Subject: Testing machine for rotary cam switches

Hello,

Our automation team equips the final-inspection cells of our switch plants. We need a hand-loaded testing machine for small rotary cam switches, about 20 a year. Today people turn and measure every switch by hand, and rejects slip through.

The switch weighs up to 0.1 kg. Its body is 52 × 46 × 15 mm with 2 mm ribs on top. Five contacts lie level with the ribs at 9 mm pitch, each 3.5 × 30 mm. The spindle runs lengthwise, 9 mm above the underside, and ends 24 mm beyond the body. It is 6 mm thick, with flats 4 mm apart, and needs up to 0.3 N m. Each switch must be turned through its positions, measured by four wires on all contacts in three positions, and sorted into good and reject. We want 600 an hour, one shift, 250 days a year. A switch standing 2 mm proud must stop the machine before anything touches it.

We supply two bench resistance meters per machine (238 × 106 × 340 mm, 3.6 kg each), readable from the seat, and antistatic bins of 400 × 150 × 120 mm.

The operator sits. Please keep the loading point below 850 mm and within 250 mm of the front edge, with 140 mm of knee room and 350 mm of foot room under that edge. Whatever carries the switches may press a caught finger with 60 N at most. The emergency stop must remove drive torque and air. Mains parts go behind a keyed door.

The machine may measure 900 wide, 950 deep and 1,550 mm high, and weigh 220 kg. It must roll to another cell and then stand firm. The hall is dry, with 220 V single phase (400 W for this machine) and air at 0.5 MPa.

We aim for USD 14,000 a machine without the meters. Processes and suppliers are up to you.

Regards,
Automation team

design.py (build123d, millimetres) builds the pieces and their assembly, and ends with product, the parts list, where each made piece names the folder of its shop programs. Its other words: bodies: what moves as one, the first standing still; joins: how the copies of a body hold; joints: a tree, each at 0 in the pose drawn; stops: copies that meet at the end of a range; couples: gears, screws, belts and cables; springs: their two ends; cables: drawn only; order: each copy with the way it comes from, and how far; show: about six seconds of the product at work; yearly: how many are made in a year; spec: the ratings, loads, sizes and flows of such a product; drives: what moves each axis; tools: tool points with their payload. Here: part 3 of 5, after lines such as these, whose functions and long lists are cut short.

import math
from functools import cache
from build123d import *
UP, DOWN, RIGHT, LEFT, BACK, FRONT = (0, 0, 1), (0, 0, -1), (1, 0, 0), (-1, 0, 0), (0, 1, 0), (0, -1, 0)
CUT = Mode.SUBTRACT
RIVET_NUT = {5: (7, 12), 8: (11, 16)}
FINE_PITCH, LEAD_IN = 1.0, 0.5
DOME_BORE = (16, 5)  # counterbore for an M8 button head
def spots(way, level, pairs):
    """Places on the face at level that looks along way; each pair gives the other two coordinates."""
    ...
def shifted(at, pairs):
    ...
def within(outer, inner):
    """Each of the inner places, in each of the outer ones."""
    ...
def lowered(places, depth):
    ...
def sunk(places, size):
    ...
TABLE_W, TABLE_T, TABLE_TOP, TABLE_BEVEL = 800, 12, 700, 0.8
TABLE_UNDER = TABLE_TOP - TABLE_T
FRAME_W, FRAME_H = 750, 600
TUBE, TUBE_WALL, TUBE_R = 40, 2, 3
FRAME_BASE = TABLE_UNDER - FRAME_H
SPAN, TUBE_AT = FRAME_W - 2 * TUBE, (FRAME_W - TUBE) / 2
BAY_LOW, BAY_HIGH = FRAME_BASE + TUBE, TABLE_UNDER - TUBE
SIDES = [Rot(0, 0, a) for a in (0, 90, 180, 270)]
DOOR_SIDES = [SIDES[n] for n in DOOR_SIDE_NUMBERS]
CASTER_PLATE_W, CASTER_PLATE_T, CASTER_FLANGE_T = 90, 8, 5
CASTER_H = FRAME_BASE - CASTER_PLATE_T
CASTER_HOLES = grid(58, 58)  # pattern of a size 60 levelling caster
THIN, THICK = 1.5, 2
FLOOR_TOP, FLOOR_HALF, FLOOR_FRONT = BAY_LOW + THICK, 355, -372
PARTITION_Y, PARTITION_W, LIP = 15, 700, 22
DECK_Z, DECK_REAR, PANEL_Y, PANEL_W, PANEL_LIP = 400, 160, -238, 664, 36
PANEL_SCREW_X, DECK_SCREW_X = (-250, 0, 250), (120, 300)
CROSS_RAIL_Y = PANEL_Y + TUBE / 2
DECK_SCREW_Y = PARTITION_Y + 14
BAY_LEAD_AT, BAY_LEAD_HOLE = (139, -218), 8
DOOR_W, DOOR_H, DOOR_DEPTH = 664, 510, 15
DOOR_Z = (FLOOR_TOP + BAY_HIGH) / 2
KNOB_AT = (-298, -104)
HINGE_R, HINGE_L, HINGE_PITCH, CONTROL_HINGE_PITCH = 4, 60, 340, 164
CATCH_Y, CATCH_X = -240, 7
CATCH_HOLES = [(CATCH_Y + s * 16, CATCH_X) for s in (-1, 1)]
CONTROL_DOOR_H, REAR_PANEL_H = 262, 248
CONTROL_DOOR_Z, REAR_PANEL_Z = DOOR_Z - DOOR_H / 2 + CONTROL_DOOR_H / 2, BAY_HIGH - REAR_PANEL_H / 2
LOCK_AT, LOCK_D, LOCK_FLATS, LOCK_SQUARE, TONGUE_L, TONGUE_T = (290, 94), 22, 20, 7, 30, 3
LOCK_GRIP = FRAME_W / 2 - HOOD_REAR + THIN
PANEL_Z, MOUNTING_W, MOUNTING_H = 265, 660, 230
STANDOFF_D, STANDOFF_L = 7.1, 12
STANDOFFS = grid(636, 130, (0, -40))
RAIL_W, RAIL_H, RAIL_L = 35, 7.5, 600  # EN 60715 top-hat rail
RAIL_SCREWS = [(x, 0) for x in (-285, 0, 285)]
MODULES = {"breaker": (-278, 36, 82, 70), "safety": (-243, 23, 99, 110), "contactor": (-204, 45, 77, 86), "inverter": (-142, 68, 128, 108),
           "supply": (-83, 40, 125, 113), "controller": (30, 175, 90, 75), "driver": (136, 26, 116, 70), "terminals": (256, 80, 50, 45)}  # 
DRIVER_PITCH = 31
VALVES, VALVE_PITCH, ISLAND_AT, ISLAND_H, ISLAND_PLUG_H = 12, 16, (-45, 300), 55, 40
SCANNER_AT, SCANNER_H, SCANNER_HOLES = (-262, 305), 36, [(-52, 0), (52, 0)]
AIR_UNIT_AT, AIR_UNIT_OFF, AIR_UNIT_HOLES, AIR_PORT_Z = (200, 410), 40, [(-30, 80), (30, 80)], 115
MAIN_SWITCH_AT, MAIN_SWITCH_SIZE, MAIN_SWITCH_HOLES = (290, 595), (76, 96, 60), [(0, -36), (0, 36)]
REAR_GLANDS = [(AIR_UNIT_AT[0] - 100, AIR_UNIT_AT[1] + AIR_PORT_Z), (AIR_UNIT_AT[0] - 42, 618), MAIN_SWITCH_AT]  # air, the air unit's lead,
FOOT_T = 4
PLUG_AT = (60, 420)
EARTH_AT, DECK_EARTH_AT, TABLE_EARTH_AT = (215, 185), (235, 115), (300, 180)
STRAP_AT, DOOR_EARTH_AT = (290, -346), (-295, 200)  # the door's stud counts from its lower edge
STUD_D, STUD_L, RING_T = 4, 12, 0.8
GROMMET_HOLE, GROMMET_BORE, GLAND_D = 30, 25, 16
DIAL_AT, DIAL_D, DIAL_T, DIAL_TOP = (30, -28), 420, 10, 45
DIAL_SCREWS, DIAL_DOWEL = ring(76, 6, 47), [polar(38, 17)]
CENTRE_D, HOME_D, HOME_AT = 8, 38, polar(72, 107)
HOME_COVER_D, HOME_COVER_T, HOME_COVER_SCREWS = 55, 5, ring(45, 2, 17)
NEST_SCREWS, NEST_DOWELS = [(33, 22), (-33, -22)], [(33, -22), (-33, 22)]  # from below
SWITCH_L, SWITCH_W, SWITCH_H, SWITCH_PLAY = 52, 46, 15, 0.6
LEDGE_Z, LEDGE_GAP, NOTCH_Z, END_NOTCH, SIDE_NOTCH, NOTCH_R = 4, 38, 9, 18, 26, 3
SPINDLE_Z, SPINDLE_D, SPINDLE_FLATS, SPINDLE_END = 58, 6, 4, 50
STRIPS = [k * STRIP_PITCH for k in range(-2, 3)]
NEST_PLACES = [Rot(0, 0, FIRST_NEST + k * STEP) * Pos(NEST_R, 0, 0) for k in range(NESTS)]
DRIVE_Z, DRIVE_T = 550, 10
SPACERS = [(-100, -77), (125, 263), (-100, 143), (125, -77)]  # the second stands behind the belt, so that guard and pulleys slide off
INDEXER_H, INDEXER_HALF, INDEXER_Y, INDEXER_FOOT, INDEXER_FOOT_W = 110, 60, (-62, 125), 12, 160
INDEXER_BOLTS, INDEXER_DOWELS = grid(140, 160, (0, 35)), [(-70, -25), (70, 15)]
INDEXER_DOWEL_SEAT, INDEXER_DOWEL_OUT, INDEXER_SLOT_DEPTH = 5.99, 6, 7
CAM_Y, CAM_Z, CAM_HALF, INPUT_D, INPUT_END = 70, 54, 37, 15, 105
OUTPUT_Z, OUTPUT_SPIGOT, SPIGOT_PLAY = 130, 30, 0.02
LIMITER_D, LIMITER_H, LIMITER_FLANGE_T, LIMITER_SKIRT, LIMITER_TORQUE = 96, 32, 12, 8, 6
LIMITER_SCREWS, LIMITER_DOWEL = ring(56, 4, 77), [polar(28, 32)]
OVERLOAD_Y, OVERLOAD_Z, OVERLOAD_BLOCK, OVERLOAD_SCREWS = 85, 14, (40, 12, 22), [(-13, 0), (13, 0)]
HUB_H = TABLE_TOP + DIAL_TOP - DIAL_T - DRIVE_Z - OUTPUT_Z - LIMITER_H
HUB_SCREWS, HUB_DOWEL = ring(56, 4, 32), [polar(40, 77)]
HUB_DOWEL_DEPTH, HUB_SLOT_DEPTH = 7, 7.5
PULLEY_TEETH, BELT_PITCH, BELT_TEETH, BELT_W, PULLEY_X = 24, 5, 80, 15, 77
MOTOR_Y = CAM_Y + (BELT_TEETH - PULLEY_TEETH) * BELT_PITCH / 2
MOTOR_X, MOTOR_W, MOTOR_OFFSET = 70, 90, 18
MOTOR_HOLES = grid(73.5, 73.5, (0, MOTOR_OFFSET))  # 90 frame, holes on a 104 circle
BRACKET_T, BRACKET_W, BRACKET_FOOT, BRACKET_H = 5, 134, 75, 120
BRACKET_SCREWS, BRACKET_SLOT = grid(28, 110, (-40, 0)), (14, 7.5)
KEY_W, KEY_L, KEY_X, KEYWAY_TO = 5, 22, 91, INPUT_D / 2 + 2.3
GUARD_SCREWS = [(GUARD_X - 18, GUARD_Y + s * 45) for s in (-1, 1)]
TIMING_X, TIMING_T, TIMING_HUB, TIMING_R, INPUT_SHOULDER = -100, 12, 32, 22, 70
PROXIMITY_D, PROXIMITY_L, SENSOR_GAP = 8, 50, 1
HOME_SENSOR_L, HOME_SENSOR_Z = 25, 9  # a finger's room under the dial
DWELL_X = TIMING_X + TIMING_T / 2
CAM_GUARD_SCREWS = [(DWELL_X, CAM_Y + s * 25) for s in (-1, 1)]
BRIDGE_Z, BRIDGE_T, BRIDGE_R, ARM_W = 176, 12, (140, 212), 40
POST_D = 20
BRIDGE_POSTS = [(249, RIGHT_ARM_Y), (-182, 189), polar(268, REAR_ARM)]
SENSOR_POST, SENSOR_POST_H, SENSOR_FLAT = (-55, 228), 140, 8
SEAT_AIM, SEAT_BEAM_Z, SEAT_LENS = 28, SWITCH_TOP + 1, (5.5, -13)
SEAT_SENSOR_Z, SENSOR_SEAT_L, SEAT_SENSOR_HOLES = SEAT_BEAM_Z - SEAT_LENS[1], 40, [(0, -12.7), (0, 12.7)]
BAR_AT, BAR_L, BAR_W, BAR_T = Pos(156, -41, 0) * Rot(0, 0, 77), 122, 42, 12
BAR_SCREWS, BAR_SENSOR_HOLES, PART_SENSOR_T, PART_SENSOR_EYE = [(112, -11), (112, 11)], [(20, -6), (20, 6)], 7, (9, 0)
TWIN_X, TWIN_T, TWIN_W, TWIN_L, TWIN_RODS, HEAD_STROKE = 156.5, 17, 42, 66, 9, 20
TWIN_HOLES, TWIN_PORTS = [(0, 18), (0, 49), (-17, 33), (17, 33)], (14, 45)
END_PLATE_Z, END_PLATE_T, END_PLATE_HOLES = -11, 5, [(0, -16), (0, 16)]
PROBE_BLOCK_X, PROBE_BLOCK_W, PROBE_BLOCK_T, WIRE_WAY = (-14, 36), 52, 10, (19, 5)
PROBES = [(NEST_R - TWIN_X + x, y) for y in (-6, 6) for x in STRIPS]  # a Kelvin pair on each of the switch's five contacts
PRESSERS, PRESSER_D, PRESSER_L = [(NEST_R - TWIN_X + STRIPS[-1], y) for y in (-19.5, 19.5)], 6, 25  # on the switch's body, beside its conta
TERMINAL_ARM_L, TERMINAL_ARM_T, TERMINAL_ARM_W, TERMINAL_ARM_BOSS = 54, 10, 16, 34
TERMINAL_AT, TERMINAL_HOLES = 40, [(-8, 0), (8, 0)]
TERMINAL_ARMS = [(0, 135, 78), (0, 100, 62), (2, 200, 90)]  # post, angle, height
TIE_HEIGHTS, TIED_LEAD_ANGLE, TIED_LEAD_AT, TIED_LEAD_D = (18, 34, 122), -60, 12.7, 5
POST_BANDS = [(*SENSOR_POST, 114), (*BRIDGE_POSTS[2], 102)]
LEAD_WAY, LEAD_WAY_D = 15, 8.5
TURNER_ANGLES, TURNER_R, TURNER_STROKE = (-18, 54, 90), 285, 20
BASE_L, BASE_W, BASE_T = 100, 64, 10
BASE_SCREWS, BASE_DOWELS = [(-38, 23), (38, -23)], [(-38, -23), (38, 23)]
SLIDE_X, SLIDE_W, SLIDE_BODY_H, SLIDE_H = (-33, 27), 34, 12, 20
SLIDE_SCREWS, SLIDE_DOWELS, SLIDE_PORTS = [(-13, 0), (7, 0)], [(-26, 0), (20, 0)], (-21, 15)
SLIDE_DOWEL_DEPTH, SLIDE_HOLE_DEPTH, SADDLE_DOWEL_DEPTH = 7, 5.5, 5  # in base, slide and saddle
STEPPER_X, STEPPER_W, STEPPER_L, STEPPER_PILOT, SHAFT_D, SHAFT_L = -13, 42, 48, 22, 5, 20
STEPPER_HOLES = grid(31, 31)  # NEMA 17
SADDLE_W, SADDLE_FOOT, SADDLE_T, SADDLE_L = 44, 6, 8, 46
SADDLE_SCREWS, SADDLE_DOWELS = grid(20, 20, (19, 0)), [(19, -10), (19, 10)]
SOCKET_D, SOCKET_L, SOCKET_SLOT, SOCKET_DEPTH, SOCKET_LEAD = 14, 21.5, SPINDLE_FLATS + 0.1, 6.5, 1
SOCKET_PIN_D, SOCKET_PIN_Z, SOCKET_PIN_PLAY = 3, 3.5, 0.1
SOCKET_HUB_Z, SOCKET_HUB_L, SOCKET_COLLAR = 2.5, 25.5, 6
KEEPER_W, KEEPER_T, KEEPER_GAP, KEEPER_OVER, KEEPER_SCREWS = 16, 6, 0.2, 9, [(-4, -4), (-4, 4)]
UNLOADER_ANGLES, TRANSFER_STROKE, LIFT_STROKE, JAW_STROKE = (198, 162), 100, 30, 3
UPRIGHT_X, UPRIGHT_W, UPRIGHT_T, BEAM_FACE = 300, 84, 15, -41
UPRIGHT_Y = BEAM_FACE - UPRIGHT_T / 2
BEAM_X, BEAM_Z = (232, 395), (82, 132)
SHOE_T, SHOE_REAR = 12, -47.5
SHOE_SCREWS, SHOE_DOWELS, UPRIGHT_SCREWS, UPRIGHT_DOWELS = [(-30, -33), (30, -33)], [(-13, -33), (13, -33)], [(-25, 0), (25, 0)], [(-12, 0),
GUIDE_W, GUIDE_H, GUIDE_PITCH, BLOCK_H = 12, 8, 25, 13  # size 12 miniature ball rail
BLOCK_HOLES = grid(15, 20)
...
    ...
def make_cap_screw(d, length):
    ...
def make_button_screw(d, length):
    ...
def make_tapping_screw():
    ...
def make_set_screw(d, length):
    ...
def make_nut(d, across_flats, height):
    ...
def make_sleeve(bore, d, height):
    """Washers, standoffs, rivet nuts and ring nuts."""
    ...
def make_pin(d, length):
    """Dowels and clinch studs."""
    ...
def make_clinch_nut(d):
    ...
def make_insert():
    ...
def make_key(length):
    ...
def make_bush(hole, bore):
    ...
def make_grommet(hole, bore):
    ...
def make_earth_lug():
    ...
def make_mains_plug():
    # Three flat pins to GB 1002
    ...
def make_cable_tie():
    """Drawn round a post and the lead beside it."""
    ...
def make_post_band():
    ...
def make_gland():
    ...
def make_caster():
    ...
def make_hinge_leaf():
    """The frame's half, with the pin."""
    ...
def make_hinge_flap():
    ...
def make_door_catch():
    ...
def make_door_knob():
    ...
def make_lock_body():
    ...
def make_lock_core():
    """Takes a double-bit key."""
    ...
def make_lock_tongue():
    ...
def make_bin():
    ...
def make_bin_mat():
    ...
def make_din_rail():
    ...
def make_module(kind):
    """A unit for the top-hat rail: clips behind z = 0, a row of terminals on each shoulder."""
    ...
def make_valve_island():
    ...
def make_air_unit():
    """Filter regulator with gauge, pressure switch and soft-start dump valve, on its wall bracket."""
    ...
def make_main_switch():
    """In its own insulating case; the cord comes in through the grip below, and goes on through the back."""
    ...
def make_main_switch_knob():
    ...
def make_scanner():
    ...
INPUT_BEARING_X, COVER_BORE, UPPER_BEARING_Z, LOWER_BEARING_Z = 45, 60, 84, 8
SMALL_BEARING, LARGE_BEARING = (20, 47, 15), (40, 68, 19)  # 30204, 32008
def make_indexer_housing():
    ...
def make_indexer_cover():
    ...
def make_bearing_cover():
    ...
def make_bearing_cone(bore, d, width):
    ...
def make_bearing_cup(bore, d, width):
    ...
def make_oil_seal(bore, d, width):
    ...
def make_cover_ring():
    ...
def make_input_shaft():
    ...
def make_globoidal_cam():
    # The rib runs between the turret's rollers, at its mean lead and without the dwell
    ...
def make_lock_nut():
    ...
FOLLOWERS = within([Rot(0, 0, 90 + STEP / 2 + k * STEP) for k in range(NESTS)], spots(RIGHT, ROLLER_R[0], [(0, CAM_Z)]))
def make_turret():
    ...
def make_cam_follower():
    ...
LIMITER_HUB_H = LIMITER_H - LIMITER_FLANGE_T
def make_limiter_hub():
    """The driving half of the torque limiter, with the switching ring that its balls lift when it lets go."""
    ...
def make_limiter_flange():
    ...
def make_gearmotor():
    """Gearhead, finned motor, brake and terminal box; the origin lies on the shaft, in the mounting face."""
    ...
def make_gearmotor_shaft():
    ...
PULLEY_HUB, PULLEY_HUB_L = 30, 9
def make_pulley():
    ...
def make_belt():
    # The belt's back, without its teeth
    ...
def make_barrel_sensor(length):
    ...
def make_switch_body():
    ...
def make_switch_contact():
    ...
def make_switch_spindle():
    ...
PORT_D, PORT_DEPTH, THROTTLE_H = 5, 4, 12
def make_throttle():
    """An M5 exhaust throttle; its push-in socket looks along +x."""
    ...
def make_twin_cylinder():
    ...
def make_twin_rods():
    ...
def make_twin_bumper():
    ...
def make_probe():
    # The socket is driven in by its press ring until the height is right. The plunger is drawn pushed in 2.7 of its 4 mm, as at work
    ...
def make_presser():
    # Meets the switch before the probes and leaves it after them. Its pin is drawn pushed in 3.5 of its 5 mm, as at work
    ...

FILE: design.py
def make_slide_body():
    rods, (x0, x1) = [(-9, 6), (9, 6)], SLIDE_X
    with BuildPart() as body:
        block(SLIDE_X, SLIDE_W, (0, SLIDE_BODY_H))
        extrude(outline([(-3, SLIDE_BODY_H), (3, SLIDE_BODY_H), (4.5, SLIDE_BODY_H + 4), (-4.5, SLIDE_BODY_H + 4)], Plane.YZ.offset(x0)), x1 - x0, dir=RIGHT)
        drilled(spots(LEFT, x0, rods), 4.06, 11)
        drilled(spots(LEFT, SLIDE_PORTS[0] - 1, rods), 8, SLIDE_PORTS[1] - SLIDE_PORTS[0] + 2)
        drilled(spots(DOWN, 0, SLIDE_SCREWS), 4, 8)
        drilled(spots(DOWN, 0, SLIDE_DOWELS), 4, SLIDE_HOLE_DEPTH)
        drilled(spots(BACK, SLIDE_W / 2, [(x, 6) for x in SLIDE_PORTS]), PORT_D, PORT_DEPTH)
        drilled(spots(BACK, SLIDE_W / 2, [(x, 6) for x in SLIDE_PORTS]), 1.6, SLIDE_W / 2 + 9)
        for x in (-26, 0):
            block((x, x + 20), (-SLIDE_W / 2 - 4, -SLIDE_W / 2), (3, 8))  # reed switches
    return body.part


def make_slide_table():
    rods, (x0, x1) = [(-9, 6), (9, 6)], SLIDE_X
    piston = SLIDE_PORTS[0] - 1 + TURNER_STROKE
    with BuildPart() as table:
        block(SLIDE_X, SLIDE_W, (SLIDE_BODY_H + 0.5, SLIDE_H))
        extrude(outline([(-3.04, SLIDE_BODY_H), (3.04, SLIDE_BODY_H), (4.56, SLIDE_BODY_H + 4.04), (-4.56, SLIDE_BODY_H + 4.04)], Plane.YZ.offset(x0)), x1 - x0, dir=RIGHT, mode=CUT)
        block((x0 - 6, x0), SLIDE_W, (1.5, SLIDE_H))
        boss(spots(RIGHT, x0, rods), 4, piston - x0)
        boss(spots(RIGHT, piston, rods), 7.94, SLIDE_PORTS[1] + 0.5 - piston)
        drilled(spots(UP, SLIDE_H, [(STEPPER_X + x, y) for x, y in SADDLE_SCREWS]), 3, 6.5)
        drilled(spots(UP, SLIDE_H, shifted((STEPPER_X, 0), SADDLE_DOWELS)), 4, SLIDE_HOLE_DEPTH)
    return table.part


def make_stepper():
    with BuildPart() as motor:
        block(STEPPER_W, STEPPER_W, (-STEPPER_L + 10, 0))
        chamfer(motor.edges().filter_by(Axis.Z), 3.5)
        block(STEPPER_W - 4, STEPPER_W - 4, (-STEPPER_L, -STEPPER_L + 10), r=5)  # encoder
        block(12, (STEPPER_W / 2 - 2, STEPPER_W / 2 + 5), (-STEPPER_L + 1, -STEPPER_L + 9))  # plug
        boss(ORIGIN, STEPPER_PILOT - 0.03, 2)
        chamfer(motor.faces().sort_by(Axis.Z)[-1].edges(), LEAD_IN)
        drilled(spots(UP, 2, [(0, 0)]), SHAFT_D + 0.04, 36)
        drilled(spots(UP, 0, STEPPER_HOLES), 3, 5)
    return motor.part


def make_stepper_shaft():
    with BuildPart() as shaft:
        boss([Pos(0, 0, -34)], SHAFT_D, 34 + SHAFT_L)
        chamfer(shaft.faces().sort_by(Axis.Z)[-1].edges(), 0.3)
        block((SHAFT_D / 2 - 0.5, SHAFT_D), SHAFT_D, (3, SHAFT_L), mode=CUT)
    return shaft.part


@cache
def make_guide_rail(length, holes):
    with BuildPart() as rail:
        block(length, GUIDE_W, (0, GUIDE_H))
        for y in ((GUIDE_W / 2 - 1, GUIDE_W), (-GUIDE_W, 1 - GUIDE_W / 2)):
            block(length, y, (4.5, 6.5), mode=CUT)
        places = spots(UP, GUIDE_H, [(x, 0) for x in guide_holes(holes)])
        drilled(places, 3.5, GUIDE_H)
        drilled(places, 6, 4.5)
    return rail.part


def make_guide_block():
    with BuildPart() as runner:
        block(34.7, 27, (3, BLOCK_H - 0.5))
        block(21.7, 27, (3, BLOCK_H))
        block(35, GUIDE_W - 1.92, (3, GUIDE_H + 0.04), mode=CUT)
        for z in ((3, 4.54), (6.46, GUIDE_H + 0.04)):
            block(35, GUIDE_W + 0.08, z, mode=CUT)
        drilled(spots(UP, BLOCK_H, BLOCK_HOLES), 3, 4)
    return runner.part


def pen_ports(stroke):
    return [(0, PEN_PORTS), (0, PEN_L + stroke - PEN_PORTS)]


@cache
def make_round_cylinder(stroke):
    """The nose points down from z = 0; the ports look along +x."""
    length = PEN_L + stroke
    with BuildPart() as body:
        block(PEN_D, PEN_D, (0, 14), r=4)
        block(PEN_D, PEN_D, (length - 14, length), r=4)
        boss(ORIGIN, 17.4, length)
        boss([Pos(0, 0, -NOSE_L)], PEN_NOSE, NOSE_L)
        boss([Pos(0, 0, length)], 14, 13)  # pivot boss
        drilled(spots(BACK, 7, [(0, length + 7)]), 5, 14)
        for z in (20, length - 26):
            boss([Pos(0, 0, z)], 19, 5)
            block((-14, -8), 7, (z - 5, z + 11))  # reed switch on its band
        boss([Pos(0, 0, -NOSE_L)], PEN_ROD + 0.06, NOSE_L + 16, CUT)
        boss([Pos(0, 0, 16)], 16, stroke + 15, CUT)
        drilled(spots(RIGHT, PEN_D / 2, pen_ports(stroke)), PORT_D, PORT_DEPTH)
        boss([Pos(5.5, 0, PEN_PORTS)], 2, length - 2 * PEN_PORTS, CUT)
    return body.part


@cache
def make_piston_rod(stroke):
    with BuildPart() as rod:
        turned([(0, -PEN_REACH), (PEN_ROD / 2, -PEN_REACH), (PEN_ROD / 2, 16 + stroke), (7.97, 16 + stroke), (7.97, 31 + stroke), (0, 31 + stroke)])
    return rod.part


def make_floating_nut():
    """Two of these lock each other on the rod, neck to neck, and leave the lug free between their flanges."""
    neck = (LUG_T + FLOAT_END_PLAY) / 2
    with BuildPart() as nut:
        boss(ORIGIN, FLOAT_NECK, neck)
        hexagon(12, neck, neck + FLOAT_FLANGE)
        boss(ORIGIN, PEN_ROD, neck + FLOAT_FLANGE, CUT)
    return nut.part


def make_shock_absorber():
    with BuildPart() as absorber:
        turned([(0, 0), (3.3, 0), (3.3, -4), (BUFFER_D / 2, -4), (BUFFER_D / 2, -40), (0, -40)])
    return absorber.part


GRIPPER_PORTS, PINION_R, FITTING_H = [(0, -8), (0, 8)], 3, 16


def make_fitting():
    with BuildPart() as fitting:
        turned([(1, 0.5 - PORT_DEPTH), (PORT_D / 2, 0.5 - PORT_DEPTH), (PORT_D / 2, 0), (3.9, 0), (3.9, 13), (3, 13), (3, 14.5), (4.4, 14.5), (4.4, FITTING_H), (2, FITTING_H), (2, 5), (1, 5)])
    return fitting.part

def make_gripper_pinion():
    with BuildPart() as pinion:
        turned([(0, -6), (PINION_R - 0.05, -6), (PINION_R - 0.05, -2), (1.5, -2), (1.5, 4), (2.5, 4), (2.5, 6), (0, 6)])
    return pinion.part


def make_gripper_body():
    with BuildPart() as body:
        block(GRIPPER_T, GRIPPER_W, (0, GRIPPER_H), r=2)
        block(16, 38, (-8, 0))
        block(12.08, 38, (-6.04, -1.96), mode=CUT)
        block(8.08, 38, (-8, -2), mode=CUT)
        cleared(spots(LEFT, -GRIPPER_T / 2, GRIPPER_HOLES), 3, GRIPPER_T)
        drilled(spots(UP, GRIPPER_H, GRIPPER_PORTS), PORT_D, PORT_DEPTH)
        boss([Pos(0, 0, -2)], 3.04, 8, CUT)
        boss([Pos(0, 0, 3.95)], 5.2, 2.1, CUT)
        block(6, (GRIPPER_W / 2 - 1, GRIPPER_W / 2), (6, 18), mode=CUT)
        for y in (-5, 1):
            block((-GRIPPER_T / 2 - 3, -GRIPPER_T / 2), (y, y + 4), (8, 32))  # reed switches
    return body.part


def make_gripper_jaw():
    with BuildPart() as jaw:
        block(12, (9, JAW_Y + 3), (-6, -2))
        block((PINION_R, 6), (-2, 9), (-6, -2))  # rack
        block(8, (JAW_Y - 6, JAW_Y), (-25, -6))
        drilled(spots(BACK, JAW_Y, [(0, z) for z in JAW_HOLES]), 3, 6)
    return jaw.part


def make_seat_sensor():
    with BuildPart() as sensor:
        block((0, 11), (-14, 6), 33, r=1.5, along=Axis.X)
        boss(spots(FRONT, -14, [SEAT_LENS]), 5, 0.6)
        cleared(spots(RIGHT, 11, SEAT_SENSOR_HOLES), 3, 11)
    return sensor.part


def make_part_sensor():
    with BuildPart() as sensor:
        block((3, 25), 19, (-PART_SENSOR_T, 0), r=2)
        boss(spots(DOWN, -PART_SENSOR_T, [PART_SENSOR_EYE]), 6, 0.5)
        cleared(spots(UP, 0, BAR_SENSOR_HOLES), 3, PART_SENSOR_T)
    return sensor.part


POLES = [(k * 3.5, z) for k in range(-2, 3) for z in (8.5, 11.5)]


def make_lead_terminal():
    with BuildPart() as terminal:
        block(24, 18, (0, 4))
        block(9, 18, (0, 15))
        for y, _ in POLES[::2]:
            block((-7, 7), (y - 1.3, y + 1.3), (15, 17))
        block((-5, 5), 18, (13, 15))
        cleared(spots(UP, 4, TERMINAL_HOLES), 3, 4)
        block((4.6, 12), 7, (4, 18), mode=CUT)
        block((-12, -4.6), 7, (4, 18), mode=CUT)
    return terminal.part


# Bought meters; the origin is the middle of the front, y runs to the rear

METER_FACE, METER_SOCKETS = 4, [(92, -22), (74, -22)]
METER_KEYS = [(x, z) for x in (36, 52) for z in (26, 11, -11)] + [(44, -3), (44, -19)]


def make_meter_case():
    with BuildPart() as case:
        block(CASE_W, (METER_FACE, METER_L - METER_FACE), CASE_H, r=5, along=Axis.Y)
        x, z = DISPLAY_AT
        block((x - 50, x + 50), (0, METER_FACE + 1), (z - 28, z + 28), mode=CUT)
        block((x - 52, x + 52), (METER_FACE + 1, METER_FACE + 2.5), (z - 30, z + 30), mode=CUT)
        block((x - 52, x + 52), (METER_FACE - 1.5, METER_FACE), (z - 38, z - 30), r=2, along=Axis.Y)  # soft keys
        for kx, kz in METER_KEYS:
            block((kx - 5, kx + 5), (METER_FACE - 2.5, METER_FACE), (kz - 3.5, kz + 3.5), r=2, along=Axis.Y)
        boss(spots(FRONT, METER_FACE, [(36, -32), (52, -32), (-94, -22)]), 11, 2.5)
        block((-98, -91), (0, METER_FACE + 8), (8, 23), mode=CUT)  # USB socket
        block((PLUG_X - 4, PLUG_X + 10), (0, METER_FACE + 2), (31, 35), mode=CUT)  # lamp window
        block((PLUG_X - 18, PLUG_X + 20), (0, METER_FACE + 1), (-38, -12), mode=CUT)
        drilled(spots(FRONT, METER_FACE, [(PLUG_X + s * 9.5, z) for s in (-1, 1) for z in PLUG_Z]), 4, 16)
        boss(spots(BACK, METER_L - METER_FACE, METER_SOCKETS), 14, 4)  # mains inlet and handler port
        for k in range(10):
            for side in ((CASE_W / 2 - 1, CASE_W), (-CASE_W, 1 - CASE_W / 2)):
                block(side, (80 + 10 * k, 84 + 10 * k), 44, mode=CUT)  # vents
    return case.part


def make_meter_bumper():
    with BuildPart() as bumper:
        block(METER_W, (0, BUMPER_L), METER_H, r=15, along=Axis.Y)
        fillet(bumper.faces().sort_by(Axis.Y)[0].edges(), 4)
        block(CASE_W, (METER_FACE, BUMPER_L), CASE_H, r=5, along=Axis.Y, mode=CUT)
        block(CASE_W - 4, (0, METER_FACE), CASE_H - 4, r=4, along=Axis.Y, mode=CUT)
        for x in (-96, -82, -68, 68, 82, 96):
            block((x - 4, x + 4), (10, BUMPER_L - 6), (METER_H / 2 - 2, METER_H), mode=CUT)
    return bumper.part


@cache
def make_pane(width, height, thickness):
    """Displays, labels and the meter's terminal panel."""
    with BuildPart() as pane:
        block(width, height, (0, thickness))
    return pane.part


def make_test_plug():
    """A double 4 mm plug at 19 centres: current and sense."""
    with BuildPart() as plug:
        block(34, 17, (0, 26), r=6)
        fillet(plug.faces().sort_by(Axis.Z)[-1].edges(), 3)
        boss(spots(DOWN, 0, [(-9.5, 0), (9.5, 0)]), 4, 15)
    return plug.part


def make_lead_clip():
    with BuildPart() as clip:
        block(22, 16, (-15, 0), r=3, along=Axis.Y)
        block(12, 16, (-11, -3), mode=CUT)
    return clip.part


# Bought panel and buttons

BEZEL_T, DISPLAY, BUTTON_L, BUTTON_THREAD, BUTTON_NUT_H = 6, (154, 86), 42, 14, 8
CLAMPS = [Rot(0, 0, a) * Pos(SCREEN_CUT[0] / 2 - 0.5, y, -THIN) for a in (0, 180) for y in (-40, 40)]


def make_touch_panel():
    with BuildPart() as panel:
        block(200, 146, (0, BEZEL_T), r=3)
        chamfer(panel.faces().sort_by(Axis.Z)[-1].edges(), 1.5)
        block(SCREEN_CUT[0] - 1, SCREEN_CUT[1] - 1, (-30, 0), r=2)
        block(DISPLAY[0], (3 - DISPLAY[1] / 2, 3 + DISPLAY[1] / 2), (BEZEL_T - 3, BEZEL_T), mode=CUT)
        block(DISPLAY[0] + 4, (1 - DISPLAY[1] / 2, 5 + DISPLAY[1] / 2), (BEZEL_T - 3, BEZEL_T - 1.5), mode=CUT)
        with Locations(*CLAMPS):
            block((-2, 0), 8, (-16, -12), mode=CUT)
    return panel.part


def make_panel_clamp():
    with BuildPart() as clamp:
        block((0, 8), 10, (-18, -8))
        block((-2, 0), 8, (-16, -12))
        boss([Pos(5, 0, -22)], 4, 22)
    return clamp.part


def make_legend_holder():
    with BuildPart() as holder:
        block(30, (0, 30), (0, 2), r=2)
        boss(ORIGIN, 30, 2)
        block(26, (17, 28), (1, 1.6), mode=CUT)
        block(24, (18, 27), (1, 2), mode=CUT)
        boss(ORIGIN, BUTTON_HOLE, 2, CUT)
    return holder.part


def make_button_collar():
    """A one-piece button: its contacts lie in the barrel, which passes through the panel."""
    with BuildPart() as collar:
        turned([(0, -BUTTON_L), (10.3, -BUTTON_L), (10.3, -BUTTON_THREAD), (11, -BUTTON_THREAD), (11, 2), (14.5, 2), (14.5, 9), (13, 12), (11.5, 12), (11.5, 5), (9, 5), (9, -12), (0, -12)])
    return collar.part


def make_button_cap():
    with BuildPart() as cap:
        turned([(0, -8), (9, -8), (9, 5), (11.4, 5), (11.4, 13.5, 1.5), (0, 14)])
    return cap.part


def make_mushroom_cap():
    with BuildPart() as cap:
        turned([(0, -8), (9, -8), (9, 5), (11.4, 5), (11.4, 17), (20, 19), (20, 26, 3), (10, 29, 20), (0, 29.5)])
    return cap.part


# Places of the groups and of what sits in them


def frame(origin, x, z):
    return Plane(origin, x_dir=x, z_dir=z).location


def one(way, level, pair):
    return spots(way, level, [pair])[0]


CASTERS = within(SIDES, [Pos(FRAME_W / 2 - CASTER_PLATE_W / 2, CASTER_PLATE_W / 2 - FRAME_W / 2)])
DOORS = within(DOOR_SIDES[:2], [frame((0, -FRAME_W / 2, DOOR_Z), LEFT, BACK)])
CONTROL_DOOR = DOOR_SIDES[2] * frame((0, -FRAME_W / 2, CONTROL_DOOR_Z), LEFT, BACK)
LOCK = CONTROL_DOOR * Pos(*LOCK_AT) * Rot(0, 180, 0)
HINGE_AT = (SPAN / 4 + DOOR_W / 4, -FRAME_W / 2 - HINGE_R)
HINGES = [side * Pos(*HINGE_AT, z + s * pitch / 2) * Rot(0, 0, -90)
          for side, z, pitch in zip(DOOR_SIDES, (DOOR_Z, DOOR_Z, CONTROL_DOOR_Z), (HINGE_PITCH, HINGE_PITCH, CONTROL_HINGE_PITCH)) for s in (-1, 1)]
CATCH = Pos(CATCH_Y, -TUBE_AT, BAY_HIGH)
PANEL = frame((0, PARTITION_Y + STANDOFF_L, PANEL_Z), RIGHT, BACK)
ISLAND, SCANNER, EARTH = Pos(*ISLAND_AT, DECK_Z), Pos(*SCANNER_AT, DECK_Z), Pos(*EARTH_AT, FLOOR_TOP)
AIR_UNIT = Pos(AIR_UNIT_AT[0], FRAME_W / 2 + AIR_UNIT_OFF, AIR_UNIT_AT[1])
MAIN_SWITCH = frame((MAIN_SWITCH_AT[0], FRAME_W / 2, MAIN_SWITCH_AT[1]), LEFT, BACK)
STRAPS = within(DOOR_SIDES, [frame((*STRAP_AT, FLOOR_TOP), LEFT, UP)])
DOOR_EARTHS = [door * Pos(0, -height / 2) * Pos(*DOOR_EARTH_AT, THIN) for door, height in zip((*DOORS, CONTROL_DOOR), (DOOR_H, DOOR_H, CONTROL_DOOR_H))]
DECK_EARTH, TABLE_EARTH = frame((*DECK_EARTH_AT, DECK_Z + THIN), BACK, UP), frame((*TABLE_EARTH_AT, TABLE_UNDER), BACK, DOWN)
EARTH_STUDS = [EARTH, *STRAPS, *DOOR_EARTHS, DECK_EARTH]
GLANDS = spots(FRONT, FRAME_W / 2 - THIN, REAR_GLANDS)
BIN_TRAYS = spots(UP, DECK_Z + THIN, BIN_AT)
RAMPS = within(RAMP_TOPS, [Pos(0, 0, TABLE_UNDER) * RAMP])
COUNT_SENSORS = within(RAMPS, [RAMP_SENSOR])


def module_place(kind, k=0):
    return PANEL * Pos(MODULES[kind][0] + k * DRIVER_PITCH, 0, THICK + RAIL_H)


CAMSHAFT, MOTOR = DRIVE * Pos(0, CAM_Y, CAM_Z), DRIVE * Pos(MOTOR_X, MOTOR_Y, CAM_Z)
SHAFT_ENDS = within([CAMSHAFT], [one(RIGHT, INDEXER_HALF, (0, 0)), one(LEFT, -INDEXER_HALF, (0, 0))])
TURNED_OVER = Rot(180, 0, 0)
LOWER_BEARING = DRIVE * Pos(0, 0, LOWER_BEARING_Z + SMALL_BEARING[2]) * TURNED_OVER
UPPER_BEARING = DRIVE * Pos(0, 0, UPPER_BEARING_Z)
PULLEYS = [DRIVE * frame((PULLEY_X, y, CAM_Z), DOWN, RIGHT) for y in (CAM_Y, MOTOR_Y)]
TIMING_CAM = CAMSHAFT * frame((TIMING_X, 0, 0), UP, RIGHT)
DWELL_SWITCH = CAMSHAFT * one(BACK, -TIMING_R - SENSOR_GAP, (DWELL_X, 0))
LIMITER = DRIVE * Pos(0, 0, OUTPUT_Z)
OVERLOAD = DRIVE * Pos(0, OVERLOAD_Y, INDEXER_H)
OVERLOAD_SWITCH = DRIVE * one(FRONT, LIMITER_D / 2 + SENSOR_GAP, (0, INDEXER_H + OVERLOAD_Z))
HUB, DIAL = LIMITER * Pos(0, 0, LIMITER_H), DECK * Pos(0, 0, DIAL_TOP - DIAL_T)
HOME_SENSOR = DECK * Pos(*HOME_AT, HOME_SENSOR_Z)
NESTED = within([DIAL], NEST_PLACES)
SWITCH = NESTED[0] * Pos(0, 0, DIAL_T + LEDGE_Z)
SWITCH_SPINDLE = DECK * NEST_PLACES[0] * Pos(0, 0, SPINDLE_Z)

BRIDGE = DECK * Pos(0, 0, BRIDGE_Z)
BAR = BRIDGE * Pos(0, 0, BRIDGE_T) * BAR_AT
SENSOR_STAND = DECK * Pos(*SENSOR_POST) * Rot(0, 0, SEAT_AIM)
SEAT_SENSOR = SENSOR_STAND * Pos(SENSOR_FLAT, 0, SEAT_SENSOR_Z)
ARMS = [DECK * Pos(*BRIDGE_POSTS[post], height) * Rot(0, 0, angle) for post, angle, height in TERMINAL_ARMS]
TERMINALS = within(ARMS, [Pos(TERMINAL_AT, 0, TERMINAL_ARM_T)])
PROBE_BLOCKS = within(HEADS, [Pos(0, 0, END_PLATE_Z)])
HEAD_THROTTLES = [frame((0, -TWIN_W / 2, z), RIGHT, FRONT) for z in TWIN_PORTS]

SLIDES = within(TURNERS, [Pos(0, 0, BASE_T)])
SADDLES = within(SLIDES, [Pos(STEPPER_X, 0, SLIDE_H)])
STEPPERS = within(SADDLES, [frame((0, 0, SADDLE_Z), FRONT, LEFT)])
SPINDLES = within(STEPPERS, [Rot(0, 0, 90)])
SOCKET_HUBS = within(SPINDLES, [Pos(0, 0, SOCKET_HUB_Z)])
KEEPER = SADDLES[0] * Pos(0, 0, SADDLE_TOP)
SLIDE_THROTTLES = [frame((x, SLIDE_W / 2, 6), (1, 0, 1), BACK) for x in SLIDE_PORTS]

TRACK = frame((TRACK_X, BEAM_FACE, TRACK_Z), RIGHT, BACK)
RISER = frame((LIFT_X, CARRIAGE_FACE, RISER_Z), UP, BACK)
PUSHER = frame((BEAM_X[0] - NOSE_WEB, UPRIGHT_Y, PUSH_Z), UP, LEFT)
LIFTER = AT["mount"] * Pos(0, 0, PLATE_T) * Rot(0, 0, -90)
NOSE_NUT = Pos(0, 0, -NOSE_WEB - NOSE_NUT_H)
FLOATING_NUTS = [one(way, LUG_X + LUG_T / 2, (UPRIGHT_Y, PUSH_Z)) for way in (LEFT, RIGHT)]
BUFFERS = [one(RIGHT, LUG_X, (BUFFER_Y, BUFFER_Z)), one(LEFT, LUG_X + LUG_T + TRANSFER_STROKE, (BUFFER_Y, BUFFER_Z))]
BUFFER_NUTS = [one(LEFT, BEAM_X[0] - PLATE_T, (BUFFER_Y, BUFFER_Z)), one(RIGHT, STOP_X + STOP_T, (BUFFER_Y, BUFFER_Z))]
JAWS = [AT["gripper"] * Rot(0, 0, a) for a in (0, 180)]
FINGERS = within(JAWS, [Pos(0, JAW_Y, 0)])
PUSHER_THROTTLES = [PUSHER * frame((PEN_D / 2, 0, z), (0, -1, -1), RIGHT) for _, z in pen_ports(TRANSFER_STROKE)]
LIFTER_THROTTLES = [LIFTER * frame((PEN_D / 2, 0, z), (0, 3, 1), RIGHT) for _, z in pen_ports(LIFT_STROKE)]
GRIPPER_FITTINGS = within([AT["gripper"]], spots(UP, GRIPPER_H, GRIPPER_PORTS))

SHELF_Z = TABLE_TOP + STAND_H
METERS = [Pos(*METER_AT, SHELF_Z + SHELF_T + (k + 0.5) * METER_H) for k in range(2)]
PLUGS = [frame((PLUG_X, METER_FACE, z), RIGHT, FRONT) for z in PLUG_Z]
LEAD_CLIP = Pos(-180, 55, SHELF_Z)
ARM = Pos(*ARM_AT, TABLE_TOP)
SPIGOT = ARM * Pos(0, -ARM_REACH, ARM_TOP)
BOX = SPIGOT * Pos(0, 0, SPIGOT_T)
SCREEN = BOX * SLOPE
BUTTON_PLACES = [BOX * frame((x, BOX_FRONT, z), RIGHT, FRONT) for x, z in BUTTONS]


def placed(shape, *levels):
    """A copy of shape at every combination of places, the outermost level first."""
    places = ORIGIN
    for level in levels:
        places = within(places, level if isinstance(level, list) else [level])
    return [place * shape for place in places]


if __name__ == "__main__":
    cap, dome, grub = make_cap_screw, make_button_screw, make_set_screw
    dowel, fine_nut, rod_nut, throttle = make_pin(6, 20), make_nut(8, 13, 4), make_nut(5, 8, 2.7), make_throttle()
    terminal, plug, button_cap = make_lead_terminal(), make_test_plug(), make_button_cap()
    runner, collar, nose_nut = make_guide_block(), make_button_collar(), make_nut(PEN_NOSE, 14, NOSE_NUT_H)
    assembly = Compound(children=[
        *placed(make_corner_post(), SIDES, Pos(TUBE_AT, -TUBE_AT, FRAME_BASE)),  # Corner post
        *placed(make_bottom_rail(), SIDES, Pos(0, -TUBE_AT, FRAME_BASE + TUBE / 2)),  # Bottom rail
        *placed(make_top_rail(), SIDES, Pos(0, -TUBE_AT, TABLE_UNDER - TUBE / 2)),  # Top rail
        Pos(0, CROSS_RAIL_Y, TABLE_UNDER - TUBE / 2) * make_cross_rail(),  # Cross rail-1
        *placed(make_caster_plate(), CASTERS, Pos(0, 0, CASTER_H)),  # Caster plate
        *placed(make_caster(), CASTERS),  # Caster
        *placed(cap(6, 12), CASTERS, spots(DOWN, CASTER_H - CASTER_FLANGE_T, CASTER_HOLES)),  # Caster screw
        *placed(make_sleeve(8, *RIVET_NUT[8]), spots(DOWN, TABLE_UNDER, TABLE_SCREWS)),  # Table rivet nut
        *placed(make_sleeve(5, *RIVET_NUT[5]), spots(UP, BAY_HIGH, [(x, CROSS_RAIL_Y) for x in PANEL_SCREW_X])),  # Panel rivet nut
        Pos(0, 0, BAY_LOW) * make_floor_sheet(),  # Floor sheet-1
        Pos(0, PARTITION_Y, FLOOR_TOP) * make_partition(),  # Partition-1
        *placed(make_clinch_nut(5), spots(DOWN, DECK_Z - THIN - THICK, [(x, DECK_SCREW_Y) for x in DECK_SCREW_X])),  # Partition clinch nut
        *placed(make_sleeve(5, STANDOFF_D, STANDOFF_L), PANEL, spots(UP, -STANDOFF_L, STANDOFFS)),  # Standoff
        Pos(0, 0, DECK_Z) * make_control_hood(),  # Control hood-1
        *placed(make_clinch_nut(5), spots(DOWN, DECK_Z - THIN, ROOF_NUTS)),  # Roof clinch nut
        *placed(make_grommet(GROMMET_HOLE, GROMMET_BORE), spots(UP, DECK_Z - THIN, ROOF_WAYS.values())),  # Roof grommet
        frame((0, FRAME_W / 2, REAR_PANEL_Z), RIGHT, FRONT) * make_rear_panel(),  # Rear panel-1
        *placed(make_clinch_nut(5), spots(FRONT, FRAME_W / 2 - THIN, REAR_NUTS)),  # Rear clinch nut
        *placed(make_bay_cheek(), Pos(0, -SPAN / 2, DOOR_Z), [Rot(0, a, 0) for a in (0, 180)], Pos(SPAN / 2, 0, 0)),  # Bay cheek
        Pos(0, PANEL_Y, DECK_Z) * make_front_panel(),  # Front panel-1
        *placed(dome(5, 10), spots(DOWN, BAY_HIGH - THIN, [(x, CROSS_RAIL_Y) for x in PANEL_SCREW_X])),  # Panel screw
        *placed(dome(5, 10), spots(UP, DECK_Z + THIN, [(x, DECK_SCREW_Y) for x in DECK_SCREW_X])),  # Deck screw
        Pos(*BAY_LEAD_AT, DECK_Z) * make_grommet(BAY_LEAD_HOLE, 4),  # Grommet-1
        *placed(make_door(), DOORS),  # Door
        CONTROL_DOOR * make_control_door(),  # Control door-1
        LOCK * make_lock_body(),  # Lock body-1
        LOCK * make_lock_core(),  # Lock core-1
        LOCK * Pos(0, 0, -THIN - 5) * make_nut(LOCK_D, 27, 5),  # Lock nut-1
        LOCK * Pos(0, 0, -LOCK_GRIP) * make_lock_tongue(),  # Lock tongue-1
        LOCK * one(DOWN, -LOCK_GRIP - TONGUE_T, (0, 0)) * dome(5, 10),  # Tongue screw-1
        *placed(make_hinge_leaf(), HINGES),  # Hinge leaf
        *placed(make_hinge_flap(), HINGES),  # Hinge flap
        *placed(make_door_knob(), DOORS, one(DOWN, 0, (-KNOB_AT[0], KNOB_AT[1]))),  # Door knob
        *placed(dome(5, 12), DOORS, one(UP, THIN, (-KNOB_AT[0], KNOB_AT[1]))),  # Knob screw
        *placed(make_door_catch(), DOOR_SIDES[:2], CATCH),  # Door catch
        *placed(make_tapping_screw(), DOOR_SIDES[:2], spots(DOWN, BAY_HIGH - 3, [(x, y - TUBE_AT) for x, y in CATCH_HOLES])),  # Catch screw
        *placed(make_bin_tray(), BIN_TRAYS),  # Bin tray
        *placed(make_bin(), BIN_TRAYS, Pos(0, 0, THIN)),  # Bin
        *placed(make_bin_mat(), BIN_TRAYS, Pos(0, 0, THIN + BIN_WALL)),  # Bin mat

        PANEL * make_mounting_plate(),  # Mounting plate-1
        *placed(dome(5, 10), PANEL, spots(UP, THICK, STANDOFFS)),  # Mounting screw
        *placed(make_clinch_nut(4), PANEL, spots(DOWN, 0, RAIL_SCREWS)),  # Rail clinch nut
        PANEL * Pos(0, 0, THICK) * make_din_rail(),  # Top hat rail-1
        *placed(dome(4, 8), PANEL, spots(UP, THICK + 1, RAIL_SCREWS)),  # Top hat screw
        module_place("breaker") * make_module("breaker"),  # Breaker-1
        module_place("safety") * make_module("safety"),  # Safety relay-1
        module_place("contactor") * make_module("contactor"),  # Contactor-1
        module_place("inverter") * make_module("inverter"),  # Inverter-1
        module_place("supply") * make_module("supply"),  # Power supply-1
        module_place("controller") * make_module("controller"),  # Controller-1
        *placed(make_module("driver"), [module_place("driver", k) for k in range(3)]),  # Stepper driver
        module_place("terminals") * make_module("terminals"),  # Terminal strip-1
        ISLAND * make_valve_island(),  # Valve island-1
        AIR_UNIT * make_air_unit(),  # Air unit-1
        SCANNER * make_scanner(),  # Scanner-1
        *placed(cap(5, 10), spots(UP, DECK_Z + FOOT_T, ROOF_NUTS)),  # Roof screw
        MAIN_SWITCH * make_main_switch(),  # Main switch-1
        MAIN_SWITCH * Pos(0, 0, MAIN_SWITCH_SIZE[2] + 4) * make_main_switch_knob(),  # Main switch knob-1
        *placed(cap(5, 10), spots(BACK, FRAME_W / 2 + FOOT_T, REAR_NUTS)),  # Rear screw
        *placed(make_pin(STUD_D, STUD_L), lowered([EARTH, *STRAPS], THICK) + lowered([*DOOR_EARTHS, DECK_EARTH], THIN)),  # Earth stud
        *placed(make_earth_lug(), [*EARTH_STUDS, TABLE_EARTH]),  # Earth lug
        *placed(make_nut(4, 7, 3.2), EARTH_STUDS, Pos(0, 0, RING_T)),  # Earth nut
        TABLE_EARTH * Pos(0, 0, RING_T) * cap(4, 6),  # Earth screw-1
        Pos(*PLUG_AT) * Rot(0, 0, 180) * make_mains_plug(),  # Mains plug-1
        *placed(make_gland(), GLANDS),  # Gland
        *placed(make_nut(GLAND_D, 22, 5), GLANDS[:2], Pos(0, 0, -THIN - 5)),  # Gland nut

        Pos(0, 0, TABLE_TOP) * make_table_plate(),  # Table plate-1
        *placed(cap(8, 16), sunk(spots(UP, TABLE_TOP, TABLE_SCREWS), 8)),  # Table screw
        *placed(make_bush(GROMMET_HOLE, GROMMET_BORE), spots(UP, TABLE_TOP, WAYS.values()) + spots(DOWN, TABLE_UNDER, [ARM_AT])),  # Cable bush
        TIED * one(DOWN, -TABLE_T, (LEAD_WAY, 0)) * make_bush(LEAD_WAY_D, TIED_LEAD_D + 1),  # Lead bush-1
        *placed(make_part_slide(), RAMPS),  # Part slide
        *placed(dome(4, 10), spots(DOWN, TABLE_UNDER - CHUTE_T, on_table(RAMP_TOPS, RAMP_SCREWS))),  # Part slide screw
        WING * make_slide_wing(),  # Slide wing-1
        *placed(dome(4, 10), spots(DOWN, TABLE_UNDER - CHUTE_T, on_table([WING], WING_SCREWS))),  # Slide wing screw
        *placed(make_part_sensor(), COUNT_SENSORS),  # Count sensor
        *placed(make_pin(3, 12), COUNT_SENSORS, spots(UP, -PART_SENSOR_T - CHUTE_T, BAR_SENSOR_HOLES)),  # Count sensor stud
        *placed(make_nut(3, 5.5, 2.4), COUNT_SENSORS, spots(UP, 0, BAR_SENSOR_HOLES)),  # Count sensor nut

        DRIVE * make_drive_plate(),  # Drive plate-1
        *placed(make_drive_spacer(), DRIVE, spots(UP, 0, SPACERS)),  # Drive spacer
        *placed(cap(8, 20), DRIVE, spots(DOWN, -DRIVE_T, SPACERS)),  # Drive plate screw
        *placed(dome(8, 16), DECK, spots(UP, -DOME_BORE[1], SPACERS)),  # Spacer screw
        DRIVE * make_indexer_housing(),  # Indexer housing-1
        DRIVE * frame((0, INDEXER_Y[1], CAM_Z), LEFT, BACK) * make_indexer_cover(),  # Indexer cover-1
        *placed(make_bearing_cover(), SHAFT_ENDS),  # Bearing cover
        *placed(make_cover_ring(), SHAFT_ENDS, Pos(0, 0, -4.7)),  # Cover seal ring

        *placed(make_oil_seal(20, 32, 6), SHAFT_ENDS, Pos(0, 0, 2)),  # Input oil seal
        *placed(make_bearing_cup(*SMALL_BEARING), within(SHAFT_ENDS, [TURNED_OVER]) + [LOWER_BEARING]),  # Small bearing cup
        *placed(make_bearing_cone(*SMALL_BEARING), within(SHAFT_ENDS, [TURNED_OVER]) + [LOWER_BEARING]),  # Small bearing cone
        UPPER_BEARING * make_bearing_cup(*LARGE_BEARING),  # Large bearing cup-1
        UPPER_BEARING * make_bearing_cone(*LARGE_BEARING),  # Large bearing cone-1
        UPPER_BEARING * Pos(0, 0, LARGE_BEARING[2]) * make_oil_seal(50, 68, 7),  # Output oil seal-1
        CAMSHAFT * make_input_shaft(),  # Input shaft-1
        CAMSHAFT * make_globoidal_cam(),  # Globoidal cam-1
        *placed(make_lock_nut(), SHAFT_ENDS, Pos(0, 0, CAM_HALF - INDEXER_HALF)),  # Cam lock nut
        DRIVE * make_turret(),  # Turret-1
        DRIVE * Pos(0, 0, 3) * make_sleeve(20, 32, LOWER_BEARING_Z - 3),  # Turret lock nut-1
        *placed(make_cam_follower(), DRIVE, FOLLOWERS),  # Cam follower
        *placed(cap(8, 20), DRIVE, spots(UP, INDEXER_FOOT, INDEXER_BOLTS)),  # Indexer screw
        *placed(dowel, DRIVE, spots(UP, -DRIVE_T, INDEXER_DOWELS[:1]) + spots(UP, -INDEXER_DOWEL_OUT, INDEXER_DOWELS[1:])),  # Indexer dowel
        DRIVE * MOTOR_BRACKET * make_motor_bracket(),  # Motor bracket-1
        *placed(make_sleeve(6.4, 12, 1.6), DRIVE * MOTOR_BRACKET, spots(DOWN, -DRIVE_T, BRACKET_SCREWS)),  # Bracket washer
        *placed(cap(6, 20), DRIVE * MOTOR_BRACKET, spots(DOWN, -DRIVE_T - 1.6, BRACKET_SCREWS)),  # Bracket screw
        MOTOR * make_gearmotor(),  # Gearmotor-1
        MOTOR * make_gearmotor_shaft(),  # Gearmotor shaft-1
        *placed(cap(6, 16), MOTOR, spots(RIGHT, BRACKET_T, MOTOR_HOLES)),  # Gearmotor screw
        *placed(make_key(KEY_L), DRIVE, [Pos(KEY_X, y, CAM_Z + INPUT_D / 2 - 3) for y in (CAM_Y, MOTOR_Y)]),  # Pulley key
        *placed(make_pulley(), PULLEYS),  # Pulley
        *placed(grub(4, 6), PULLEYS, one(BACK, INPUT_D / 2 + 6, (0, PULLEY_HUB_L / 2))),  # Pulley set screw
        PULLEYS[0] * Pos(0, (MOTOR_Y - CAM_Y) / 2, PULLEY_HUB_L + 1.5) * make_belt(),  # Belt-1
        DRIVE * GUARD * make_belt_guard(),  # Belt guard-1
        DRIVE * CAM_GUARD * make_cam_guard(),  # Cam guard-1
        *placed(make_clinch_nut(4), DRIVE, spots(UP, THIN, GUARD_SCREWS + CAM_GUARD_SCREWS)),  # Guard clinch nut
        *placed(cap(4, 14), DRIVE, spots(DOWN, -DRIVE_T, GUARD_SCREWS + CAM_GUARD_SCREWS)),  # Guard screw
        TIMING_CAM * make_timing_cam(),  # Timing cam-1
        CAMSHAFT * Pos(DWELL_X, 0, INPUT_D / 2 - 3) * make_key(TIMING_T),  # Timing key-1
        TIMING_CAM * Pos(0, 0, TIMING_T) * make_sleeve(INPUT_D + 0.1, 22, -INPUT_SHOULDER - TIMING_X - TIMING_T),  # Timing spacer-1
        TIMING_CAM * one(FRONT, -INPUT_D / 2 - 8, (0, TIMING_T / 2)) * grub(5, 8),  # Timing set screw-1
        DWELL_SWITCH * make_barrel_sensor(PROXIMITY_L),  # Dwell switch-1
        *placed(fine_nut, DRIVE, DWELL_SEAT, [Location(), Pos(0, 0, -THIN) * TURNED_OVER]),  # Dwell switch nut
        HOME_SENSOR * make_barrel_sensor(HOME_SENSOR_L),  # Home sensor-1
        DECK * Pos(*HOME_AT) * fine_nut,  # Home sensor nut-1

        DRIVE * Pos(0, 0, INDEXER_H) * make_hub_sleeve(),  # Hub sleeve-1
        LIMITER * make_limiter_hub(),  # Limiter hub-1
        LIMITER * make_limiter_flange(),  # Limiter flange-1
        *placed(cap(6, 25), LIMITER, sunk(spots(UP, LIMITER_HUB_H, LIMITER_SCREWS), 6)),  # Limiter screw
        LIMITER * one(UP, -6, *LIMITER_DOWEL) * make_pin(6, 14),  # Limiter dowel-1
        OVERLOAD * make_overload_block(),  # Overload block-1
        *placed(cap(4, 25), OVERLOAD, sunk(spots(UP, OVERLOAD_BLOCK[2], OVERLOAD_SCREWS), 4)),  # Overload block screw
        OVERLOAD_SWITCH * make_barrel_sensor(PROXIMITY_L),  # Overload switch-1
        OVERLOAD * one(BACK, OVERLOAD_BLOCK[1] / 2, (0, OVERLOAD_Z)) * fine_nut,  # Overload switch nut-1
        HUB * make_dial_hub(),  # Dial hub-1
        *placed(cap(6, 25), HUB, sunk(spots(UP, HUB_H, HUB_SCREWS), 6)),  # Hub screw
        *placed(make_pin(6, 14), HUB, spots(UP, -HUB_DOWEL_DEPTH, HUB_DOWEL) + spots(UP, HUB_H - 8.5, DIAL_DOWEL)),  # Hub dowel
        DIAL * make_dial(),  # Dial-1
        *placed(cap(6, 16), DIAL, sunk(spots(UP, DIAL_T, DIAL_SCREWS), 6)),  # Dial screw
        DIAL * Pos(*HOME_AT, DIAL_T) * make_hole_cover(),  # Hole cover-1
        *placed(cap(3, 8), DIAL, sunk(spots(UP, DIAL_T + HOME_COVER_T, shifted(HOME_AT, HOME_COVER_SCREWS)), 3)),  # Hole cover screw
        *placed(make_nest(), NESTED, Pos(0, 0, DIAL_T)),  # Nest
        *placed(make_insert(), NESTED, spots(DOWN, DIAL_T, NEST_SCREWS)),  # Nest insert
        *placed(cap(4, 12), NESTED, sunk(spots(DOWN, 0, NEST_SCREWS), 4)),  # Nest screw
        *placed(make_pin(4, 12), NESTED, spots(UP, DIAL_T - 6, NEST_DOWELS)),  # Nest dowel
        SWITCH * make_switch_body(),  # Switch body-1
        *placed(make_switch_contact(), SWITCH, [Pos(x, 0, SWITCH_H) for x in STRIPS]),  # Switch contact
        SWITCH_SPINDLE * make_switch_spindle(),  # Switch spindle-1

        *placed(make_plate_post(), DECK, spots(UP, 0, BRIDGE_POSTS)),  # Plate post
        SENSOR_STAND * make_sensor_post(),  # Sensor post-1
        *placed(cap(8, 25), DECK, spots(DOWN, -TABLE_T, BRIDGE_POSTS + [SENSOR_POST])),  # Post screw
        BRIDGE * make_curved_plate(),  # Curved plate-1
        *placed(dome(8, 16), BRIDGE, spots(UP, BRIDGE_T - DOME_BORE[1], BRIDGE_POSTS)),  # Curved plate screw
        BAR * make_sensor_bar(),  # Sensor bar-1
        *placed(cap(5, 16), BAR, sunk(spots(UP, BAR_T, BAR_SCREWS), 5)),  # Sensor bar screw
        BAR * make_part_sensor(),  # Part sensor-1
        *placed(cap(3, 12), BAR, spots(DOWN, -PART_SENSOR_T, BAR_SENSOR_HOLES)),  # Part sensor screw
        SEAT_SENSOR * make_seat_sensor(),  # Seat sensor-1
        *placed(cap(3, 16), SEAT_SENSOR, spots(RIGHT, 11, SEAT_SENSOR_HOLES)),  # Seat sensor screw
        *placed(make_terminal_arm(), ARMS),  # Terminal arm
        *placed(grub(5, 6), ARMS, one(LEFT, -POST_D / 2 - 6, (0, TERMINAL_ARM_T / 2))),  # Terminal arm set screw
        *placed(terminal, TERMINALS[:2]),  # Orange terminal
        TERMINALS[2] * terminal,  # Red terminal-1
        *placed(cap(3, 10), TERMINALS, spots(UP, 4, TERMINAL_HOLES)),  # Terminal screw
        *placed(make_cable_tie(), TIED, [Pos(0, 0, z) for z in TIE_HEIGHTS]),  # Cable tie
        *placed(make_post_band(), DECK, [Pos(*at) for at in POST_BANDS]),  # Post band
        *placed(make_head_bracket(), HEADS, HEAD_BRACKET),  # Head bracket
        *placed(cap(5, 16), BRIDGE, sunk(spots(UP, BRIDGE_T, HEAD_SCREWS), 5)),  # Head bracket screw
        *placed(make_twin_cylinder(), HEADS),  # Head cylinder
        *placed(make_twin_rods(), HEADS),  # Head ram
        *placed(make_twin_bumper(), HEADS, Pos(0, 0, END_PLATE_Z + END_PLATE_T)),  # Head bumper
        *placed(cap(3, 20), HEADS, sunk(spots(LEFT, -TWIN_T / 2, TWIN_HOLES), 3)),  # Head cylinder screw
        *placed(throttle, HEADS, HEAD_THROTTLES),  # Head throttle
        *placed(make_probe_block(), PROBE_BLOCKS),  # Probe block
        *placed(cap(3, 12), PROBE_BLOCKS, sunk(spots(DOWN, -PROBE_BLOCK_T, END_PLATE_HOLES), 3)),  # Probe block screw
        *placed(make_probe(), PROBE_BLOCKS, spots(UP, 0, PROBES)),  # Probe
        *placed(make_presser(), PROBE_BLOCKS, spots(UP, 0, PRESSERS)),  # Presser
        *placed(make_nut(PRESSER_D, 10, 3), PROBE_BLOCKS, spots(UP, 0, PRESSERS)),  # Presser nut

        *placed(make_turner_base(), TURNERS),  # Turner base
        *placed(cap(6, 12), TURNERS, sunk(spots(UP, BASE_T, BASE_SCREWS), 6)),  # Turner base screw
        *placed(dowel, TURNERS, spots(UP, -10, BASE_DOWELS)),  # Turner dowel
        *placed(make_slide_body(), SLIDES),  # Slide cylinder
        *placed(make_slide_table(), SLIDES),  # Slide table
        *placed(cap(4, 12), TURNERS, sunk(spots(DOWN, 0, SLIDE_SCREWS), 4)),  # Slide screw
        *placed(make_pin(4, 12), SLIDES, spots(UP, -SLIDE_DOWEL_DEPTH, SLIDE_DOWELS)),  # Slide dowel
        *placed(throttle, SLIDES, SLIDE_THROTTLES),  # Slide throttle
        *placed(make_turner_saddle(), SADDLES),  # Turner saddle
        *placed(cap(3, 8), SADDLES, sunk(spots(UP, SADDLE_FOOT, SADDLE_SCREWS), 3)),  # Saddle screw
        *placed(make_pin(4, 10), SADDLES, spots(UP, -5, SADDLE_DOWELS[:1]) + spots(UP, -SLIDE_HOLE_DEPTH, SADDLE_DOWELS[1:])),  # Saddle dowel
        KEEPER * make_switch_keeper(),  # Switch keeper-1
        *placed(cap(3, 12), KEEPER, spots(UP, KEEPER_T, KEEPER_SCREWS)),  # Keeper screw
        *placed(make_stepper(), STEPPERS),  # Stepper motor
        *placed(make_stepper_shaft(), SPINDLES),  # Stepper shaft
        *placed(cap(3, 12), STEPPERS, spots(UP, SADDLE_T, STEPPER_HOLES)),  # Stepper screw
        *placed(make_socket_hub(), SOCKET_HUBS),  # Socket hub
        *placed(make_socket_spring(), SOCKET_HUBS, Pos(0, 0, SOCKET_COLLAR)),  # Socket spring
        *placed(make_turner_socket(), SOCKET_HUBS, Pos(0, 0, SOCKET_Z)),  # Turner socket
        *placed(make_pin(SOCKET_PIN_D, SOCKET_D), SOCKET_HUBS, one(RIGHT, -SOCKET_D / 2, (0, SOCKET_Z + SOCKET_PIN_Z))),  # Socket pin
        *placed(grub(3, 5), SOCKET_HUBS, one(RIGHT, SOCKET_D / 2, (0, SOCKET_COLLAR / 2))),  # Socket set screw

        *placed(make_unloader_shoe(), SHOES),  # Unloader shoe
        *placed(cap(6, 20), SHOES, spots(UP, SHOE_T, SHOE_SCREWS)),  # Shoe screw
        *placed(dowel, SHOES, spots(UP, -10, SHOE_DOWELS)),  # Shoe dowel
        *placed(make_unloader_upright(), UNLOADERS, AT["upright"]),  # Unloader upright
        *placed(cap(6, 16), SHOES, sunk(spots(DOWN, 0, UPRIGHT_SCREWS), 6)),  # Upright screw
        *placed(dowel, SHOES, spots(UP, SHOE_T - 10, UPRIGHT_DOWELS)),  # Upright dowel
        *placed(make_chute(), UNLOADERS, AT["chute"]),  # Chute
        *placed(make_pin(4, 20), UNLOADERS, STUD_HOLES, TURNED_OVER),  # Chute stud
        *placed(make_nut(4, 7, 3.2), UNLOADERS, lowered(STUD_HOLES, CHUTE_T + UPRIGHT_T), TURNED_OVER),  # Chute nut
        *placed(make_guide_rail(TRACK_L, TRACK_HOLES), UNLOADERS, TRACK),  # Transfer rail
        *placed(runner, UNLOADERS, TRACK * Pos(BLOCK_X - TRACK_X, 0, 0)),  # Transfer runner
        *placed(cap(3, 10), UNLOADERS, lowered(TRACK_SCREWS, -3.5)),  # Transfer rail screw
        *placed(make_cylinder_plate(), UNLOADERS, AT["end plate"]),  # Cylinder plate
        *placed(cap(5, 12), UNLOADERS, sunk(END_HOLES, 5)),  # Cylinder plate screw
        *placed(make_round_cylinder(TRANSFER_STROKE), UNLOADERS, PUSHER),  # Transfer cylinder
        *placed(make_piston_rod(TRANSFER_STROKE), UNLOADERS, PUSHER),  # Transfer rod
        *placed(nose_nut, UNLOADERS, PUSHER * NOSE_NUT),  # Transfer nose nut
        *placed(make_floating_nut(), UNLOADERS, FLOATING_NUTS),  # Floating nut
        *placed(throttle, UNLOADERS, PUSHER_THROTTLES),  # Transfer throttle
        *placed(make_stop_block(), UNLOADERS, AT["stop"]),  # Stop block
        *placed(cap(4, 30), UNLOADERS, STOP_HOLES),  # Stop block screw
        *placed(make_shock_absorber(), UNLOADERS, BUFFERS),  # Shock absorber
        *placed(fine_nut, UNLOADERS, BUFFER_NUTS),  # Absorber nut
        *placed(make_carriage(), UNLOADERS, AT["carriage"]),  # Carriage
        *placed(cap(3, 10), UNLOADERS, sunk(CARRIAGE_SCREWS, 3)),  # Carriage screw
        *placed(make_drive_lug(), UNLOADERS, AT["lug"]),  # Drive lug
        *placed(cap(4, 14), UNLOADERS, sunk(LUG_HOLES, 4)),  # Lug screw
        *placed(make_guide_rail(RISER_L, RISER_HOLES), UNLOADERS, RISER),  # Lift rail
        *placed(runner, UNLOADERS, RISER * Pos(LIFT_BLOCK_Z - RISER_Z, 0, 0)),  # Lift runner
        *placed(cap(3, 10), UNLOADERS, lowered(RISER_SCREWS, -3.5)),  # Lift rail screw
        *placed(make_lift_mount(), UNLOADERS, AT["mount"]),  # Lift mount
        *placed(cap(4, 20), UNLOADERS, AT["mount"], spots(UP, PLATE_T, MOUNT_SCREWS)),  # Lift mount screw
